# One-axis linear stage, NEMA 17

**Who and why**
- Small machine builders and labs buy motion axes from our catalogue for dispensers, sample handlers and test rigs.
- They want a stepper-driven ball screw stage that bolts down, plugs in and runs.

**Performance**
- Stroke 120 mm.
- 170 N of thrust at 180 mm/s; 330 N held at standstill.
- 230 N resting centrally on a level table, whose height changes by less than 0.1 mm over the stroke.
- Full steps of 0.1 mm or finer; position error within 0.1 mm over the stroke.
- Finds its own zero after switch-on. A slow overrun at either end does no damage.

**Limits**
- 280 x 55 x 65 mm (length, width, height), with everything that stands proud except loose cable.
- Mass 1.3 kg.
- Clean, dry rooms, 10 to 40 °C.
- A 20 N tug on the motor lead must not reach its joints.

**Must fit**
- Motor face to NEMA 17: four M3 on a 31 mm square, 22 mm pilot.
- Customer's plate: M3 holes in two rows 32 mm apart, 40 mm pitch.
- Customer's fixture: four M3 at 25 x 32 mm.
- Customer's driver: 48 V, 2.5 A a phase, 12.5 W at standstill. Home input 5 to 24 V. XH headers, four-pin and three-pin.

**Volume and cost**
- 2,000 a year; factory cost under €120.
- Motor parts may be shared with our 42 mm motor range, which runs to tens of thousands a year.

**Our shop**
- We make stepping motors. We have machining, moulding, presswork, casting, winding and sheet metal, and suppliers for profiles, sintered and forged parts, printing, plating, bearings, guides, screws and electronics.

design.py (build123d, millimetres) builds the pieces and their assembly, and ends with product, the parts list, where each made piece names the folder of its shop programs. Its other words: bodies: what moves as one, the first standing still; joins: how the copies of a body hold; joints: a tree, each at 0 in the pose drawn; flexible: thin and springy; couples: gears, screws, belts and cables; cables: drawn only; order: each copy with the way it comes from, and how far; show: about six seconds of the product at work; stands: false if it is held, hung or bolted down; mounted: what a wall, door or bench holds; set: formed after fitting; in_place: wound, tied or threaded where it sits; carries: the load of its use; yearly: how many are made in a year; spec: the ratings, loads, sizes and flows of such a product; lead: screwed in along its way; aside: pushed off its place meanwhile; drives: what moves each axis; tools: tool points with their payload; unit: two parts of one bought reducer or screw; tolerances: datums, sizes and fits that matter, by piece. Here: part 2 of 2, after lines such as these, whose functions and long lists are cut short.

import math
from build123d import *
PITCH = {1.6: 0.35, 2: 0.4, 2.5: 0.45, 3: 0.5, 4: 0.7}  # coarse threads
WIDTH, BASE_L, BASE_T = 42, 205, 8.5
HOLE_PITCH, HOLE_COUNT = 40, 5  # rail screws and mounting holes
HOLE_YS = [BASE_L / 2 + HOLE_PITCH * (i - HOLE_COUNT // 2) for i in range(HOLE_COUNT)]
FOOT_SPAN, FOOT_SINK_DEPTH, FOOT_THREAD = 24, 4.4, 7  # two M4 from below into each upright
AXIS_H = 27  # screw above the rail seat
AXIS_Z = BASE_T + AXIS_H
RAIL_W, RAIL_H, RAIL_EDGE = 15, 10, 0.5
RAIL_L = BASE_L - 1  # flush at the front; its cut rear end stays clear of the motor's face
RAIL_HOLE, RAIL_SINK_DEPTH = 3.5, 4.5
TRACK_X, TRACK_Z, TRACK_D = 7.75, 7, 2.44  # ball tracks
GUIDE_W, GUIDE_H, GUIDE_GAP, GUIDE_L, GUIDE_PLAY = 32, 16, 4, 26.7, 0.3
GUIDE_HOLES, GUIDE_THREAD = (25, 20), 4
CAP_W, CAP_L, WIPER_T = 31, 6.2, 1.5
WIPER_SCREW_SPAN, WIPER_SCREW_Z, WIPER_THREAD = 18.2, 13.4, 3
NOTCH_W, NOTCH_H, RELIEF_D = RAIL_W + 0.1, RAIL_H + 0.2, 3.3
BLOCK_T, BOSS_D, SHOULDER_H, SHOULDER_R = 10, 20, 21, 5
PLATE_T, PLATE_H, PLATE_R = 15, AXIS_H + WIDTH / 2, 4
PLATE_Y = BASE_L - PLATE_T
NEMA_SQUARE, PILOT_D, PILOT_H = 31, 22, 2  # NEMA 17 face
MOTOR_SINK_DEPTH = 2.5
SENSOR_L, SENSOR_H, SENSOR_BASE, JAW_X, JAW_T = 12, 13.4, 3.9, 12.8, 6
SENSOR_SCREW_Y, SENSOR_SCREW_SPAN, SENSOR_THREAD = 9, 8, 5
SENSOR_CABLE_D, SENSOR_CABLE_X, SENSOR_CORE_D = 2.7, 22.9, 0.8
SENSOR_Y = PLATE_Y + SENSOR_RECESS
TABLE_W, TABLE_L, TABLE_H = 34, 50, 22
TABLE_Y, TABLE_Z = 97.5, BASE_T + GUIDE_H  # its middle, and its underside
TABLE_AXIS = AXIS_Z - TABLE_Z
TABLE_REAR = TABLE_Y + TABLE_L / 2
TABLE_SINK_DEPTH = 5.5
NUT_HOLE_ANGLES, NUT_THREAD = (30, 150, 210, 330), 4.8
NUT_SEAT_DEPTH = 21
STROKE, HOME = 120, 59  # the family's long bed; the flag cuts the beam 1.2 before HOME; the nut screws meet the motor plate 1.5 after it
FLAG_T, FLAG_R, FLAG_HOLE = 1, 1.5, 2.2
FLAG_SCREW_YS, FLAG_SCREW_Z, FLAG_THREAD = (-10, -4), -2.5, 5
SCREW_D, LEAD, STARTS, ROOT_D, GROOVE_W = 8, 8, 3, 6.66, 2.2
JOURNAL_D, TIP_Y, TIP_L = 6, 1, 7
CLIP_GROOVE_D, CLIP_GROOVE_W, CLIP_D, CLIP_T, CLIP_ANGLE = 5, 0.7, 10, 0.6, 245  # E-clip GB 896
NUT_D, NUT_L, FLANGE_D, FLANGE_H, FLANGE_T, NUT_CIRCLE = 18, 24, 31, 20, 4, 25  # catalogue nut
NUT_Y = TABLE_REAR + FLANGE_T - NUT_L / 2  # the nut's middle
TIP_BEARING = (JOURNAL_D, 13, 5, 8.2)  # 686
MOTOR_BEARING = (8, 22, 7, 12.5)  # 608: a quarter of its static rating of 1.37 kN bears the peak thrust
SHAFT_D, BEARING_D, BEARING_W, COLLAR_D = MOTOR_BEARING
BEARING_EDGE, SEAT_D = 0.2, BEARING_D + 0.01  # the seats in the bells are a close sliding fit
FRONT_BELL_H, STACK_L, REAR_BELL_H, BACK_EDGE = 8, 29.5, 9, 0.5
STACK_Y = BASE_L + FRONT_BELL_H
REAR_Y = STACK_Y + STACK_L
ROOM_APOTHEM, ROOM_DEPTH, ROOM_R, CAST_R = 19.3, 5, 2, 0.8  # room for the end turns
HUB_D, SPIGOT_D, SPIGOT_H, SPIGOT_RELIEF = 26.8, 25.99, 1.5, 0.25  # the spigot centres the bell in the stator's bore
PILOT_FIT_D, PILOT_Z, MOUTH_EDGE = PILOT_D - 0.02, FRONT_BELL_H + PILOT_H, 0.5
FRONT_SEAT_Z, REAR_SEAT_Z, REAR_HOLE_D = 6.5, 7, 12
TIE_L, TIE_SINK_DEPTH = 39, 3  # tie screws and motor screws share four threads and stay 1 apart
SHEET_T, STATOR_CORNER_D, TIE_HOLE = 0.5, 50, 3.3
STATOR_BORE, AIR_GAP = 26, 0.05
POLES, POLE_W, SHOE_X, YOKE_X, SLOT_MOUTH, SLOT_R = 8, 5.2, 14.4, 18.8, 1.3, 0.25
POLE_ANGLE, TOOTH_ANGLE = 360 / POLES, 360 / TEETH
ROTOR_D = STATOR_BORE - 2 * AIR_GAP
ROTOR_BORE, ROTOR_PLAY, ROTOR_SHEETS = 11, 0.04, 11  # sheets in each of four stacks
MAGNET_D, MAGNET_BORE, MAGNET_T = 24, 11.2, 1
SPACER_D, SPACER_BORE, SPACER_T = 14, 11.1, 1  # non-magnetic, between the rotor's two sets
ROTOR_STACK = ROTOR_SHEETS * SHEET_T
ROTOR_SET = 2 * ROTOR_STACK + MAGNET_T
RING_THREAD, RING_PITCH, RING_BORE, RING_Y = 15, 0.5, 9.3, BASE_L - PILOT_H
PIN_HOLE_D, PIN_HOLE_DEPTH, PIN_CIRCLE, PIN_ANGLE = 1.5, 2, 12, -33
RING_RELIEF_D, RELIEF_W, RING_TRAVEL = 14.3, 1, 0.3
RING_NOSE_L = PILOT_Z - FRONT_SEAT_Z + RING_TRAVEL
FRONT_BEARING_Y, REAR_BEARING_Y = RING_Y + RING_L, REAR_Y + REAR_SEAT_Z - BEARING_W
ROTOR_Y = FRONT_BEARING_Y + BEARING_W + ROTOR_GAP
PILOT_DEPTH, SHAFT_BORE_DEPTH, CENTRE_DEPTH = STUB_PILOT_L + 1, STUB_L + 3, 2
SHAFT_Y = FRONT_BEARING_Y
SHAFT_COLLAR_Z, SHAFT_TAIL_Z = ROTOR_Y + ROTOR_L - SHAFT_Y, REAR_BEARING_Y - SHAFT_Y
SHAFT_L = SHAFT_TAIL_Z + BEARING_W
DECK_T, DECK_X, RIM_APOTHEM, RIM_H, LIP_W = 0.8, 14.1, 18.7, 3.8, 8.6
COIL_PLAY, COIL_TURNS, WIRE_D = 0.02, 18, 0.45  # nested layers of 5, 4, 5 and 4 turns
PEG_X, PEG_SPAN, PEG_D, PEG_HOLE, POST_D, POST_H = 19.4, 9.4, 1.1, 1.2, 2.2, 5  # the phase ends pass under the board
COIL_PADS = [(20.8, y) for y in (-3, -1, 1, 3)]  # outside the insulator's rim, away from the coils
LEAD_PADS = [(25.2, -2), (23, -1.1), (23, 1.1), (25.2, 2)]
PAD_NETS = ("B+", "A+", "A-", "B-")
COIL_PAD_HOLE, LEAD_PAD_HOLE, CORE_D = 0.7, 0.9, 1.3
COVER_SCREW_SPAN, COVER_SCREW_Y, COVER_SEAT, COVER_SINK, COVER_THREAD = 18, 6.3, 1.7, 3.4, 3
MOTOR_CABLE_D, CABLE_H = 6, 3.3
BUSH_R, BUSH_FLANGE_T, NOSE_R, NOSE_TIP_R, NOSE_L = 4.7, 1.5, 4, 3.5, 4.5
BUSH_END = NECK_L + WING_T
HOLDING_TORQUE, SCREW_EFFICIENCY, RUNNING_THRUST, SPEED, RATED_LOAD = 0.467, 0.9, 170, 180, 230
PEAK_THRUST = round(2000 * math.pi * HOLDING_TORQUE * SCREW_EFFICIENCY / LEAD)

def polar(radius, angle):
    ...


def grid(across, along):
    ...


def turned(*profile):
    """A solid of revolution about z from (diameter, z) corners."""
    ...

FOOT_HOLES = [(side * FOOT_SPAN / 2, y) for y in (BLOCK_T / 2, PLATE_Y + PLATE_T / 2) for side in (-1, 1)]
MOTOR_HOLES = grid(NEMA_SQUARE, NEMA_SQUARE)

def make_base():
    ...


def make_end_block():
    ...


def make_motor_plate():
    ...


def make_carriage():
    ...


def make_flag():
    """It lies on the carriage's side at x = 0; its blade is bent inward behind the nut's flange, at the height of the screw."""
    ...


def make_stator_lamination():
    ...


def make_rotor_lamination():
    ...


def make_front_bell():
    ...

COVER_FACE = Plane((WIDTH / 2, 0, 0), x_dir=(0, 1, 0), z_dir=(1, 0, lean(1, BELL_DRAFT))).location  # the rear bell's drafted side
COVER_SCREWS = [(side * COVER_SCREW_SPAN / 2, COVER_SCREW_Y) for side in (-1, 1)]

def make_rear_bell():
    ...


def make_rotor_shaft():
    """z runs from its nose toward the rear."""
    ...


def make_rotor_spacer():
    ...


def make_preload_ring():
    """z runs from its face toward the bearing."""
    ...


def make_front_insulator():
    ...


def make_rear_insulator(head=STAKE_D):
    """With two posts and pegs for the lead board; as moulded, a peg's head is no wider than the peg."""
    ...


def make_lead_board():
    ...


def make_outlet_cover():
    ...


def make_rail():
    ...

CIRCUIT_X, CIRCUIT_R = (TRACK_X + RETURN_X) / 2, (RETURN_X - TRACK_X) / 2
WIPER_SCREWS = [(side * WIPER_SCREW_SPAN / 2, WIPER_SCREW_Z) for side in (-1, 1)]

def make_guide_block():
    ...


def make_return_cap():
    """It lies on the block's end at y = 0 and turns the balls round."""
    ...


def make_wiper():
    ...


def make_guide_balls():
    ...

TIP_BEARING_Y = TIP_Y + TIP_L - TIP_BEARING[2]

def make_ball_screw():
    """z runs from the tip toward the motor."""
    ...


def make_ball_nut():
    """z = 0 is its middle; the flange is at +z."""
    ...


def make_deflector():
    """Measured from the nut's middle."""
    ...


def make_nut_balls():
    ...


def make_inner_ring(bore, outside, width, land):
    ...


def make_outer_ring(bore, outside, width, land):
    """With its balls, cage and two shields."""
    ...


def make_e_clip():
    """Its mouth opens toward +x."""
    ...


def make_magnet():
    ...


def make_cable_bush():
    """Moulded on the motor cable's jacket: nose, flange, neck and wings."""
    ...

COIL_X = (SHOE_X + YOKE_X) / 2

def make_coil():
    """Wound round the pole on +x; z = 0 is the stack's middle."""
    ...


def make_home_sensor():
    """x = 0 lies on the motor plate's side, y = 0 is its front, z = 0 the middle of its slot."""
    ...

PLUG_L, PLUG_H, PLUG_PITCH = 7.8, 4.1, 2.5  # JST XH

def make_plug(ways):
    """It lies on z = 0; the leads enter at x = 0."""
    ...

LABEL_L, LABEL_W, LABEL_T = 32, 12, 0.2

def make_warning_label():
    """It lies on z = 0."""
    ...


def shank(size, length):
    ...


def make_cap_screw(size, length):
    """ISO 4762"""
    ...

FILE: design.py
def make_pan_screw(size, length):
    """ISO 7045, cross recess"""
    head, high = {1.6: (3.2, 1.3), 2: (4, 1.6), 2.5: (5, 2.1), 3: (5.6, 2.4)}[size]
    with BuildPart() as screw:
        add(turned(*shank(size, length), (head, 0), (head, high), (0, high)))
        fillet(screw.edges().group_by(Axis.Z)[-1], 0.55 * high)
        for plane in (Plane.XZ, Plane.YZ):
            with BuildSketch(plane):
                Polygon((-0.1 * size, 0.3 * high), (0.1 * size, 0.3 * high), (0.55 * size, high), (-0.55 * size, high), align=None)
            extrude(amount=0.11 * size, both=True, mode=Mode.SUBTRACT)
    return screw.part


# ==================================================================== assembly

def rearward(y, turn=0, x=0, z=0):
    """A place by the screw's axis, with the piece's z toward the motor."""
    return Location((x, y, AXIS_Z + z), (-90, 0, turn))


def forward(y, turn=0, x=0, z=0):
    """The same with the piece's z toward the tip."""
    return Location((x, y, AXIS_Z + z), (90, 0, turn))


def sideways(x, y, z, turn=0):
    """A place by the screw's axis, with the piece's z toward the right."""
    return Location((x, y, AXIS_Z + z), (0, 90, turn))


STATOR_SHEETS = round(STACK_L / SHEET_T)
# Two like sets, each a north stack, a magnet and a south stack; the stacks' pegs point away from the magnet.
MAGNET_YS = [ROTOR_Y + ROTOR_STACK + i * (ROTOR_SET + SPACER_T) for i in range(2)]
ROTOR_STACKS = [place for y in MAGNET_YS for place in (forward(y), rearward(y + MAGNET_T))]
GUIDE_ENDS = [Location((0, TABLE_Y, BASE_T), (0, 0, turn)) * Pos(0, -GUIDE_L / 2) for turn in (0, 180)]
COVER_PLACE = rearward(REAR_Y) * COVER_FACE
MOTOR_PLUG_AT, SENSOR_PLUG_AT = (170, 214, 0), (160, 198, 0)

if __name__ == "__main__":
    stator_sheet, rotor_sheet, coil, magnet = make_stator_lamination(), make_rotor_lamination(), make_coil(), make_magnet()
    inner_ring, outer_ring = make_inner_ring(*MOTOR_BEARING), make_outer_ring(*MOTOR_BEARING)
    return_cap, wiper, guide_balls, deflector, nut_balls = make_return_cap(), make_wiper(), make_guide_balls(), make_deflector(), make_nut_balls()
    rail_screw, foot_screw, table_screw, nut_screw = make_cap_screw(3, 10), make_cap_screw(4, 10), make_cap_screw(3, 20), make_cap_screw(3, 8)
    motor_screw, tie_screw, sensor_screw = make_pan_screw(3, 16), make_pan_screw(3, TIE_L), make_pan_screw(2.5, 8)
    cover_screw, flag_screw, wiper_screw = make_pan_screw(1.6, 4), make_pan_screw(2, 5), make_pan_screw(2, 10)
    assembly = Compound(children=[
        Location() * make_base(),  # Base-1
        Location((0, 0, BASE_T)) * make_rail(),  # Rail-1
        *[Location((0, y, BASE_T + RAIL_H - RAIL_SINK_DEPTH)) * rail_screw for y in HOLE_YS],  # Rail screw
        forward(0, z=-AXIS_H) * make_end_block(),  # End block-1
        forward(PLATE_Y, z=-AXIS_H) * make_motor_plate(),  # Motor plate-1
        *[Location((x, y, FOOT_SINK_DEPTH), (180, 0, 0)) * foot_screw for x, y in FOOT_HOLES],  # Foot screw
        Location((WIDTH / 2, SENSOR_Y, AXIS_Z)) * make_home_sensor(),  # Home sensor-1
        *[sideways(WIDTH / 2 + SENSOR_BASE, SENSOR_Y + SENSOR_SCREW_Y, side * SENSOR_SCREW_SPAN / 2) * sensor_screw for side in (-1, 1)],  # Sensor screw
        Location(SENSOR_PLUG_AT) * make_plug(3),  # Sensor plug-1
        Location((-WIDTH / 2, PLATE_Y + PLATE_T / 2, AXIS_Z), (0, -90, 0)) * make_warning_label(),  # Warning label-1

        *[forward(PLATE_Y + MOTOR_SINK_DEPTH, turn, x, z) * motor_screw for (x, z), turn in zip(MOTOR_HOLES, (35, 50, 15, 45))],  # Motor screw
        forward(STACK_Y) * make_front_bell(),  # Front bell-1
        *[rearward(STACK_Y + i * SHEET_T) * stator_sheet for i in range(STATOR_SHEETS)],  # Stator lamination
        forward(STACK_Y) * make_front_insulator(),  # Front insulator-1
        rearward(REAR_Y) * make_rear_insulator(),  # Rear insulator-1
        *[rearward(STACK_Y + STACK_L / 2, POLE_ANGLE * i) * coil for i in range(POLES)],  # Stator coil
        rearward(REAR_Y + POST_H) * make_lead_board(),  # Lead board-1
        rearward(REAR_Y) * make_rear_bell(),  # Rear bell-1
        *[rearward(REAR_Y + REAR_BELL_H - TIE_SINK_DEPTH, 0, x, z) * tie_screw for x, z in MOTOR_HOLES],  # Tie screw
        COVER_PLACE * make_cable_bush(),  # Cable bush-1
        COVER_PLACE * make_outlet_cover(),  # Outlet cover-1
        *[COVER_PLACE * Pos(x, y, COVER_SEAT) * cover_screw for x, y in COVER_SCREWS],  # Cover screw
        Location(MOTOR_PLUG_AT) * make_plug(4),  # Motor plug-1
        *[rearward(y) * outer_ring for y in (FRONT_BEARING_Y, REAR_BEARING_Y)],  # Motor bearing outer ring
        *[rearward(y) * inner_ring for y in (FRONT_BEARING_Y, REAR_BEARING_Y)],  # Motor bearing inner ring
        rearward(RING_Y, PIN_ANGLE) * make_preload_ring(),  # Preload ring-1
        rearward(SHAFT_Y) * make_rotor_shaft(),  # Rotor shaft-1
        *[stack * Pos(0, 0, i * SHEET_T) * rotor_sheet for stack in ROTOR_STACKS for i in range(ROTOR_SHEETS)],  # Rotor lamination
        *[rearward(y) * magnet for y in MAGNET_YS],  # Rotor magnet
        rearward(ROTOR_Y + ROTOR_SET) * make_rotor_spacer(),  # Rotor spacer-1

        rearward(TIP_Y) * make_ball_screw(),  # Ball screw-1
        rearward(TIP_BEARING_Y) * make_outer_ring(*TIP_BEARING),  # Tip bearing outer ring-1
        rearward(TIP_BEARING_Y) * make_inner_ring(*TIP_BEARING),  # Tip bearing inner ring-1
        rearward(TIP_BEARING_Y - CLIP_T, CLIP_ANGLE) * make_e_clip(),  # E-clip-1
        rearward(NUT_Y) * make_ball_nut(),  # Ball nut-1
        *[place(NUT_Y) * deflector for place in (forward, rearward)],  # Nut deflector
        *[rearward(NUT_Y, 360 / STARTS * i) * nut_balls for i in range(STARTS)],  # Nut balls
        *[rearward(TABLE_REAR + FLANGE_T, 0, *polar(NUT_CIRCLE / 2, a)) * nut_screw for a in NUT_HOLE_ANGLES],  # Nut screw

        Location((0, TABLE_Y, BASE_T)) * make_guide_block(),  # Guide block-1
        *[end * return_cap for end in GUIDE_ENDS],  # Guide return cap
        *[end * Pos(0, -CAP_L) * wiper for end in GUIDE_ENDS],  # Guide wiper
        *[end * Location((x, -CAP_L - WIPER_T, z), (90, 0, 30)) * wiper_screw for end in GUIDE_ENDS for x, z in WIPER_SCREWS],  # Wiper screw
        *[Location((side * CIRCUIT_X, TABLE_Y, BASE_T + TRACK_Z)) * guide_balls for side in (-1, 1)],  # Guide balls
        Location((0, TABLE_Y, TABLE_Z)) * make_carriage(),  # Carriage-1
        *[Location((x, TABLE_Y + y, TABLE_Z + TABLE_H - TABLE_SINK_DEPTH)) * table_screw for x, y in grid(*GUIDE_HOLES)],  # Table screw
        Location((TABLE_W / 2, TABLE_REAR, AXIS_Z)) * make_flag(),  # Flag-1
        *[sideways(TABLE_W / 2 + FLAG_T, TABLE_REAR + y, FLAG_SCREW_Z) * flag_screw for y in FLAG_SCREW_YS],  # Flag screw
    ])


# ===================================================================== product

def copies(name, count, first=1):
    return [f"{name}-{i}" for i in range(first, first + count)]


def put(names, way=None, travel=None):
    step = {"put": [names] if isinstance(names, str) else names}
    return {**step, "from": way, "travel": travel} if way else step


def tapped_holes(size, ends):
    return [{"male": False, "d": size, "pitch": PITCH[size], "from": a, "to": b} for a, b in ends]


def cable(d, finish, *way):
    """A fixed cable through (point, direction) pairs."""
    return {"d": d, "finish": finish, "through": [["frame", list(point), list(Vector(heading).normalized())] for point, heading in way]}


FRONT, REAR, ABOVE, BELOW, RIGHT = [0, -1, 0], [0, 1, 0], [0, 0, 1], [0, 0, -1], [1, 0, 0]
STATOR, ROTOR, COILS = copies("Stator lamination", STATOR_SHEETS), copies("Rotor lamination", 4 * ROTOR_SHEETS), copies("Stator coil", POLES)
NUT = ["Ball nut-1", *copies("Nut deflector", 2), *copies("Nut balls", STARTS)]
GUIDE = ["Guide block-1", *copies("Guide return cap", 2), *copies("Guide wiper", 2), *copies("Guide balls", 2)]
STACKS = [ROTOR[i:i + ROTOR_SHEETS] for i in range(0, len(ROTOR), ROTOR_SHEETS)]
MAGNETS = copies("Rotor magnet", 2)
BLACK_ALUMINIUM = {"material": "aluminium 6061-T6", "finish": "#2b2d36 anodised"}
BLACK_CASTING = {"material": "aluminium A380", "finish": "#2b2d36 paint"}
GUIDE_SET = f"profile rail and carriage miniature 15, standard, {RAIL_L} long, 4.61 kN"
SCREW_SET = f"ball screw and nut {SCREW_D} x {LEAD}, {STARTS} starts, rolled C7, ends machined, 2.2 kN"
MOTOR_CORES = {"A+": "red PVC", "A-": "#f0b0b0 PVC", "B+": "green PVC", "B-": "#b0e0b0 PVC"}  # pins 1 to 4 of the motor plug, as stepper drivers take them

JACKET_START, BUSH_NOSE = (tuple((COVER_PLACE * Pos(0, y, CABLE_H)).position) for y in (BUSH_END, -NOSE_L))
JACKET_END = (MOTOR_PLUG_AT[0] - 14, MOTOR_PLUG_AT[1], MOTOR_CABLE_D / 2)
SENSOR_JACKET_END = (SENSOR_PLUG_AT[0] - 10, SENSOR_PLUG_AT[1], PLUG_H / 2)
MOTOR_CABLE = cable(
    MOTOR_CABLE_D, "#24252c PVC", (JACKET_START, FRONT), (BUSH_NOSE, FRONT), ((29, 223.8, 35), (0.85, -1, -0.1)),
    ((41, 214.3, 33.4), (1, -0.62, -0.15)), ((56, 208, 31.3), (1, -0.15, -0.12)), ((75, 208.5, 29.7), (1, 0.1, -0.1)), ((96, 211, 27), (1, 0.1, -0.2)),
    ((127, 213, 14), (1, 0.05, -0.6)), (JACKET_END, RIGHT))
SENSOR_CABLE = cable(
    SENSOR_CABLE_D, "#24252c PVC", ((SENSOR_CABLE_X, SENSOR_Y + SENSOR_L, AXIS_Z), REAR), ((SENSOR_CABLE_X + 10.5, SENSOR_Y + SENSOR_L + 11, 31.4), (1, 0.08, -0.42)),
    ((52, 211, 26.4), (1, -0.2, -0.12)), ((79, 205, 23), (1, -0.12, -0.14)), ((95, 203, 21.8), (1, -0.1, -0.12)), ((124, 200.3, 12), (1, -0.08, -0.5)),
    (SENSOR_JACKET_END, RIGHT))
BOARD_CORES = [cable(CORE_D, MOTOR_CORES[net], ((x, JACKET_START[1], AXIS_Z - y), REAR), ((x, REAR_Y + POST_H, AXIS_Z - y), REAR)) for (x, y), net in zip(LEAD_PADS, PAD_NETS)]


def plug_cores(jacket_end, plug, d, finishes):
    """The cores of a cable, fanned out from its jacket into the ways of its plug."""
    (x, y, z), middle = jacket_end, (len(finishes) - 1) / 2
    return [cable(d, finish, ((x, y + d * (i - middle), z), RIGHT), ((plug[0], y + PLUG_PITCH * (i - middle), PLUG_H / 2), RIGHT)) for i, finish in enumerate(finishes)]


PLUG_CORES = [*plug_cores(JACKET_END, MOTOR_PLUG_AT, CORE_D, MOTOR_CORES.values()), *plug_cores(SENSOR_JACKET_END, SENSOR_PLUG_AT, SENSOR_CORE_D, ("brown PVC", "black PVC", "blue PVC"))]


def wire(way, *end):
    """Winding wire at the stator's rear end, through (radius, angle, z) places and then (x, y, z) ones."""
    at = [(rearward(REAR_Y) * Pos(place)).position for place in [*[(*polar(radius, angle), z) for radius, angle, z in way], *end]]
    return cable(WIRE_D, "copper", *[(point, at[min(i + 1, len(at) - 1)] - at[max(i - 1, 0)]) for i, point in enumerate(at)])


def coil_rise(pole, radius, sense):
    """Out of one side of a coil and up over its neighbour."""
    return [(radius, POLE_ANGLE * pole + sense * (COIL_END + a), z) for a, z in ((0, DECK_T), (5, OVER_COIL - 1), (13, OVER_COIL))]


def coil_link(pole):
    """From a coil to the next coil of its phase."""
    radius = OUTER_LANE if pole % 2 == 0 else INNER_LANE
    return wire(coil_rise(pole, radius, 1) + coil_rise(pole + 2, radius, -1)[::-1])


def coil_tail(way, pad):
    """From the end of a phase, over the insulator's rim and under the lead board, up into its pad."""
    x, y = pad
    return wire(way, (RIM_APOTHEM, y, OVER_COIL), (x - WIRE_D, y, OVER_COIL + WIRE_D / 2), (x, y, POST_H))


COIL_END, OVER_COIL = 17, RIM_H + 0.3  # degrees off a pole's middle; height of the wires
INNER_LANE, OUTER_LANE, LANE_GAP = 16.4, 17.2, 0.6  # radii that keep crossing wires apart
WINDING = [
    *[coil_link(pole) for pole in range(POLES - 2)],
    coil_tail(coil_rise(-1, OUTER_LANE + LANE_GAP, 1), COIL_PADS[0]),
    coil_tail([(COIL_X, -COIL_END, DECK_T), (COIL_X, -15, OVER_COIL - 0.8), (OUTER_LANE, -7, OVER_COIL)], COIL_PADS[1]),
    coil_tail([*coil_rise(-2, OUTER_LANE, 1), *[(INNER_LANE - LANE_GAP, a, OVER_COIL) for a in (-40, -20, -3)]], COIL_PADS[2]),
    coil_tail(coil_rise(1, INNER_LANE, -1), COIL_PADS[3]),
]


def stacked(sheets, way):
    """Each sheet is pressed into the one before."""
    return [put(sheets[0]), *[put(sheet, way, 2) for sheet in sheets[1:]]]


def upright_tolerances(thickness, face):
    """From the foot, one face and the flank that lies on the rail's marked side: the bore and the other flank."""
    middle = -thickness / 2
    return {"general": "ISO 2768-mK", "datums": [[FOOT_SPAN / 2 + 5, 0, middle], face, [-NOTCH_W / 2, NOTCH_H / 2, middle]],
            "features": [{"at": [0, AXIS_H, middle], "size": "H7", "position": 0.04, "ra": 0.8}, {"at": [NOTCH_W / 2, NOTCH_H / 2, middle], "place": 0.03}]}


def bell_tolerances(*more):
    """From the joint face and the spigot: the fits that hold the air gap."""
    spigot = [SPIGOT_D / 2, 0, -SPIGOT_H / 2]
    return {"general": "ISO 2768-mK", "datums": [[-(WIDTH / 2 + ROOM_APOTHEM) / 2, 0, 0], spigot],
            "features": [{"at": spigot, "size": "js6"}, {"at": [SEAT_D / 2, 0, BEARING_W / 2], "size": "js6", "position": 0.02, "ra": 0.8}, *more]}


product = {
    "name": "Stepper ball screw linear stage, NEMA 17, one axis",
    "yearly": 2000,
    "pieces": {
        "Base": {"folder": "base", **BLACK_ALUMINIUM},
        "End block": {"folder": "end_block", **BLACK_ALUMINIUM},
        "Motor plate": {"folder": "motor_plate", **BLACK_ALUMINIUM},
        "Carriage": {"folder": "carriage", **BLACK_ALUMINIUM},
        "Flag": {"folder": "flag", "material": "steel C45", "finish": "blackened steel"},
        "Front bell": {"folder": "front_bell", **BLACK_CASTING,
                       "threads": [{"male": False, "d": RING_THREAD, "pitch": RING_PITCH, "from": [0, 0, FRONT_SEAT_Z], "to": [0, 0, PILOT_Z]}]},
        "Rear bell": {"folder": "rear_bell", **BLACK_CASTING},
        "Stator lamination": {"folder": "stator_lamination", "material": "electrical steel M400-50A", "finish": "#29292d paint"},
        "Rotor lamination": {"folder": "rotor_lamination", "material": "electrical steel M400-50A", "finish": "grey steel"},
        "Front insulator": {"folder": "front_insulator", "material": "PA6 V0", "finish": "#ece6d2 plastic"},
        "Rear insulator": {"folder": "rear_insulator", "material": "PA6 V0", "finish": "#ece6d2 plastic", "set": True},
        "Lead board": {"folder": "lead_board", "material": "FR4", "finish": "green"},
        "Outlet cover": {"folder": "outlet_cover", "material": "PA6-GF30 V0", "finish": "#202128 plastic"},
        "Rotor shaft": {"folder": "rotor_shaft", "material": "stainless steel 303", "finish": "stainless steel"},
        "Rotor spacer": {"folder": "rotor_spacer", "material": "stainless steel 304", "finish": "stainless steel"},
        "Preload ring": {"folder": "preload_ring", "material": "brass C360", "finish": "brass",
                         "threads": [{"male": True, "d": RING_THREAD, "pitch": RING_PITCH, "from": [0, 0, 0], "to": [0, 0, RING_NOSE_L - RELIEF_W]}]},
        # Only the wire is bought: each coil is needle-wound on its pole, and drawn as its envelope
        "Stator coil": {"bought": f"stepper winding, {COIL_TURNS} turns of {WIRE_D} enamelled copper, class B, varnished; four in series give 0.65 ohm, 2.5 A, 0.47 N m",
                        "material": "enamelled copper wire", "finish": "copper", "grams": 2.1},
        "Rotor magnet": {"bought": f"ring magnet {MAGNET_D} x {MAGNET_BORE} x {MAGNET_T}, neodymium N38SH, axial, supplied unmagnetised", "material": "neodymium", "finish": "nickel", "grams": 2.7},
        "Cable bush": {"bought": "strain relief grommet, moulded on the motor cable 4 x 0.3 mm2, 105 C", "material": "TPE", "finish": "#24252c rubber", "grams": 0.3},
        "Motor bearing inner ring": {"bought": "BEARING 608"},
        "Motor bearing outer ring": {"bought": "BEARING 608"},
        "Tip bearing inner ring": {"bought": "BEARING 686"},
        "Tip bearing outer ring": {"bought": "BEARING 686"},
        "E-clip": {"bought": "E-clip GB896 5, 10 x 0.6", "material": "spring steel", "finish": "blackened steel", "grams": 0.2, "flexible": True},
        "Rail": {"bought": GUIDE_SET, "material": "bearing steel", "finish": "ground steel", "grams": 220},
        "Guide block": {"bought": GUIDE_SET, "material": "bearing steel", "finish": "ground steel", "grams": 52, "threads": [
            *tapped_holes(3, [([x, y, GUIDE_H], [x, y, GUIDE_H - GUIDE_THREAD]) for x, y in grid(*GUIDE_HOLES)]),
            *tapped_holes(2, [([x, end * GUIDE_L / 2, z], [x, end * (GUIDE_L / 2 - WIPER_THREAD), z]) for x, z in WIPER_SCREWS for end in (-1, 1)])]},
        "Guide return cap": {"bought": GUIDE_SET, "material": "acetal (POM)", "finish": "black plastic", "grams": 2},
        "Guide wiper": {"bought": GUIDE_SET, "material": "rubber NBR", "finish": "black rubber", "grams": 0.6},
        "Guide balls": {"bought": GUIDE_SET, "material": "bearing steel", "finish": "bright steel", "grams": 1.6},
        "Ball screw": {"bought": SCREW_SET, "material": "bearing steel", "finish": "chrome", "grams": 68},
        "Ball nut": {"bought": SCREW_SET, "material": "bearing steel", "finish": "bright steel", "grams": 28},
        "Nut deflector": {"bought": SCREW_SET, "material": "acetal (POM)", "finish": "black plastic", "grams": 1.4},
        "Nut balls": {"bought": SCREW_SET, "material": "bearing steel", "finish": "bright steel", "grams": 0.8},
        "Home sensor": {"bought": "slot photo sensor, L type, home switch 5 to 24 V, NPN, with lead", "material": "PBT", "finish": "#202128 plastic", "grams": 3},
        "Motor plug": {"bought": "keyed plug JST XHP-4, 3 A", "material": "PA6", "finish": "white plastic", "grams": 0.4},
        "Sensor plug": {"bought": "keyed plug JST XHP-3, 3 A", "material": "PA6", "finish": "white plastic", "grams": 0.3},
        "Warning label": {"bought": f"printed label {LABEL_L} x {LABEL_W}, self-adhesive: load falls when power is cut; upright only with a brake or counterweight on the load",
                          "material": "polyester (PET)", "finish": "#f2c500 plastic", "grams": 0.1},
        "Rail screw": {"bought": "ISO4762 M3x10", "finish": "blackened steel"},
        "Foot screw": {"bought": "ISO4762 M4x10", "finish": "blackened steel"},
        "Table screw": {"bought": "ISO4762 M3x20", "finish": "blackened steel"},
        "Nut screw": {"bought": "ISO4762 M3x8", "finish": "stainless steel"},
        "Motor screw": {"bought": "ISO7045 M3x16", "finish": "blackened steel"},
        "Tie screw": {"bought": f"motor tie screw M3 x {TIE_L}, pan head, cross recess", "material": "steel", "finish": "blackened steel", "grams": 2.3,
                      "threads": [{"male": True, "d": 3, "pitch": PITCH[3], "from": [0, 0, 0], "to": [0, 0, -TIE_L]}]},
        "Sensor screw": {"bought": "ISO7045 M2.5x8", "finish": "dark grey steel"},
        "Cover screw": {"bought": "ISO7045 M1.6x4", "finish": "blackened steel"},
        "Flag screw": {"bought": "ISO7045 M2x5", "finish": "grey steel"},
        "Wiper screw": {"bought": "ISO7045 M2x10", "finish": "grey steel"},
    },
    "bodies": {
        "frame": ["Base-1"],
        "carriage": ["Carriage-1", "Flag-1", *NUT, *GUIDE, *copies("Wiper screw", 4), *copies("Table screw", 4), *copies("Nut screw", 4), *copies("Flag screw", 2)],
        "rotor": ["Rotor shaft-1", *ROTOR, *MAGNETS, "Rotor spacer-1", *copies("Motor bearing inner ring", 2), "Ball screw-1", "Tip bearing inner ring-1", "E-clip-1"],
    },
    "joins": [
        *[[a, b, "glue"] for stack in (STATOR, *STACKS) for a, b in zip(stack, stack[1:])],  # bonding varnish
        *[[sheet, "Rotor shaft-1", "glue"] for sheet in ROTOR],  # retaining compound
        *[[MAGNETS[i // 2], stack[0], "glue"] for i, stack in enumerate(STACKS)],
        *[["Rotor spacer-1", stack[-1], "glue"] for stack in STACKS[1:3]],
        ["Ball screw-1", "Rotor shaft-1", "press"],  # knurled, with retaining compound
        *[[ring, "Rotor shaft-1", "press"] for ring in copies("Motor bearing inner ring", 2)],
        ["Preload ring-1", "Front bell-1", "glue"],  # thread lock, once the preload is set
        ["E-clip-1", "Ball screw-1", "snap"],
        ["Rear insulator-1", "Lead board-1", "stake"],
        ["Warning label-1", "Motor plate-1", "glue"],  # self-adhesive
    ],
    "joints": [
        {"name": "travel", "type": "slide", "on": "frame", "moves": "carriage", "at": [0, TABLE_Y, TABLE_Z], "axis": REAR, "range": [HOME - STROKE, HOME]},
        {"name": "screw", "type": "hinge", "on": "frame", "moves": "rotor", "at": [0, FRONT_BEARING_Y, AXIS_Z], "axis": REAR},
    ],
    "couples": [{"follows": "screw", "drive": "travel", "ratio": -360 / LEAD, "between": ["Ball screw-1", "Ball nut-1"], "unit": True}],
    "drives": [{"joint": "travel", "by": ["Stator coil-1", "Rotor shaft-1"], "rated": RUNNING_THRUST, "peak": PEAK_THRUST, "speed": SPEED, "brake": False}],
    # The payload is for a table that lies level. Upright, the stage lifts RUNNING_THRUST at speed, and its load falls without power.
    "tools": [{"on": "Carriage-1", "at": [0, TABLE_Y, TABLE_Z + TABLE_H], "payload_kg": round(RATED_LOAD / 9.81, 1)}],
    "carries": [{"on": ["Carriage-1"], "newtons": RATED_LOAD}],
    # Motor rail: the host's chopper driver, 48 V, 2.5 A a phase, at rest too where the full thrust is to be held; the host's stop button cuts it.
    #   Motor plug, motor cable (4 x 0.3 mm2), lead board, coils 1, 3, 5, 7 (phase A) and 2, 4, 6, 8 (phase B), in series and wound in alternate senses.
    # Sensor rail: the host's 5 to 24 V, 15 mA. Sensor plug, sensor cable: brown plus, blue ground, black to the home input.
    # The cables are about 500 long; the slack between stage and plugs is left out
    "cables": [MOTOR_CABLE, SENSOR_CABLE, *BOARD_CORES, *PLUG_CORES, *WINDING],
    # Every screw goes in with medium thread lock. Foot screws take 2.8 N m, M3 cap screws 1.3, motor and tie screws 0.6, cover screws 0.08.
    "order": [
        # The phase ends are drawn up through the lead board as it goes on, and are soldered and trimmed on its top.
        {"group": "stator", "steps": [
            *stacked(STATOR, REAR), put("Front insulator-1", FRONT, 20), put("Rear insulator-1", REAR, 20),
            {"put": COILS, "in_place": "wound"}, put("Lead board-1", REAR, 5)]},
        *[{"group": f"stack {i + 1}", "steps": stacked(stack, REAR if i % 2 else FRONT)} for i, stack in enumerate(STACKS)],
        # All four stacks are turned against one flank of the keyway while the glue sets; the rotor is ground before the bearings go on.
        {"group": "rotor", "steps": [
            put("Rotor shaft-1"), *[put(piece, FRONT, 40) for piece in ("@stack 4", MAGNETS[1], "@stack 3", "Rotor spacer-1", "@stack 2", MAGNETS[0], "@stack 1")],
            put(["Motor bearing inner ring-1", "Motor bearing outer ring-1"], FRONT, 10), put(["Motor bearing inner ring-2", "Motor bearing outer ring-2"], REAR, 10),
            put("Ball screw-1", FRONT, 22)]},
        # With the tie screws tight, the ring is turned 20 degrees past the last end play, and one axial pulse magnetises both magnets alike.
        {"group": "motor", "steps": [
            put("Front bell-1"), put("Preload ring-1", REAR, 14), put("@stator", REAR, 8), put("@rotor", REAR, 252),
            put("Rear bell-1", REAR, 12), put(copies("Tie screw", 4), REAR, 45),
            put("Cable bush-1", RIGHT, 10), put("Outlet cover-1", RIGHT, 10), put(copies("Cover screw", 2), RIGHT, 12)]},
        # The nut screws get their torque here. The nut comes on a transport sleeve, which the screw pushes out as it enters.
        {"group": "table", "steps": [
            put(NUT), put("Carriage-1", FRONT, 24), put(copies("Nut screw", 4), REAR, 10), put("Flag-1", RIGHT, 8), put(copies("Flag screw", 2), RIGHT, 8)]},
        {"group": "drive", "steps": [
            put("@motor"), put("Motor plate-1", FRONT, 208), put(copies("Motor screw", 4), FRONT, 20),
            {**put("@table", FRONT, 17.5 * LEAD), "lead": LEAD, "at": [0, NUT_Y, AXIS_Z]},
            put(["Tip bearing inner ring-1", "Tip bearing outer ring-1"], FRONT, 10),
            put("E-clip-1", [-math.cos(math.radians(CLIP_ANGLE)), 0, math.sin(math.radians(CLIP_ANGLE))], 8)]},
        # Rail, block, wipers and wiper screws come assembled from their maker
        {"group": "guide", "steps": [put(["Rail-1", *GUIDE]), put(copies("Wiper screw", 2), FRONT, 12), put(copies("Wiper screw", 2, 3), REAR, 12)]},
        put("Base-1"), put("@guide", ABOVE, 10),  # a gauge holds the rail parallel to the base's side while it is screwed down
        {**put("Rail screw-3", ABOVE, 16), "aside": {part: [0, -HOLE_PITCH, 0] for part in [*GUIDE, *copies("Wiper screw", 4)]}},  # the block is slid off this hole
        put([*copies("Rail screw", 2), *copies("Rail screw", 2, 4)], ABOVE, 16),
        # Both uprights are pushed against the rail's marked side, which lays the screw along the rail, and only then tightened.
        # The table screws come last: the nut squares the table, run up near the motor.
        put("@drive", ABOVE, 20), put("End block-1", FRONT, 14), put(copies("Foot screw", 4), BELOW, 16),
        put(copies("Table screw", 4), ABOVE, 28),
        put("Home sensor-1", RIGHT, 12), put(copies("Sensor screw", 2), RIGHT, 10),
        put("Warning label-1", [-1, 0, 0], 10),
        put(["Motor plug-1", "Sensor plug-1"], RIGHT, 10),
    ],
    "show": [
        {"move": {"travel": HOME}, "seconds": 1.2},
        {"move": {"travel": HOME - STROKE / 3}, "seconds": 0.9},
        {"move": {"travel": HOME - 2 * STROKE / 3}, "seconds": 0.9},
        {"move": {"travel": HOME - STROKE}, "seconds": 0.9},
        {"move": {"travel": HOME}, "seconds": 1.3},
        {"move": {"travel": 0}, "seconds": 0.8},
    ],
    "tolerances": {
        "Motor plate": upright_tolerances(PLATE_T, [0, PLATE_H - 3, -PLATE_T]),
        "End block": upright_tolerances(BLOCK_T, [0, AXIS_H / 2, 0]),
        "Carriage": {"general": "ISO 2768-mK", "datums": [[0, 0, 0], [TABLE_W / 2 - 2, TABLE_L / 2, TABLE_AXIS]],
                     "features": [{"at": [0, TABLE_L / 2 - NUT_SEAT_DEPTH / 2, TABLE_AXIS], "size": "H7", "position": 0.04, "ra": 0.8}]},
        "Front bell": bell_tolerances({"at": [PILOT_FIT_D / 2, 0, PILOT_Z - PILOT_H / 2], "size": "js7", "position": 0.02}),
        "Rear bell": bell_tolerances(),
        "Stator lamination": {"general": "ISO 2768-mK", "datums": [[WIDTH / 2 - 1, 0, 0]], "features": [{"at": [0, 0, SHEET_T / 2], "d": STATOR_BORE, "size": "H6"}]},
        "Rotor lamination": {"general": "ISO 2768-mK", "datums": [[ROTOR_D / 3, 0, 0]], "features": [{"at": [0, 0, SHEET_T / 2], "d": ROTOR_D, "size": "js6"}]},
        "Rotor shaft": {"general": "ISO 2768-mK", "datums": [[-(SHAFT_D + COLLAR_D) / 4, 0, SHAFT_TAIL_Z], [SHAFT_D / 2, 0, 2]],
                        "features": [{"at": [SHAFT_D / 2, 0, 2], "size": "js5", "ra": 0.4}, {"at": [SHAFT_D / 2, 0, SHAFT_L - 2], "size": "js5", "position": 0.01, "ra": 0.4},
                                     {"at": [JOURNAL_D / 2, 0, PILOT_DEPTH / 2], "size": "H7", "position": 0.02}]},
    },
    "stands": False,
    "mounted": ["Base-1"],
    # The watts are both phases' at standstill, warm, in a room at 40 C; at full thrust and speed the stage draws about 50
    "spec": {"grams": 1140, "volts": 48, "watts": 10.6, "mates": [["Front bell-1", "NEMA 17"]],
             "loads": [{"on": "Carriage-1", "newtons": PEAK_THRUST, "way": REAR}]},
}
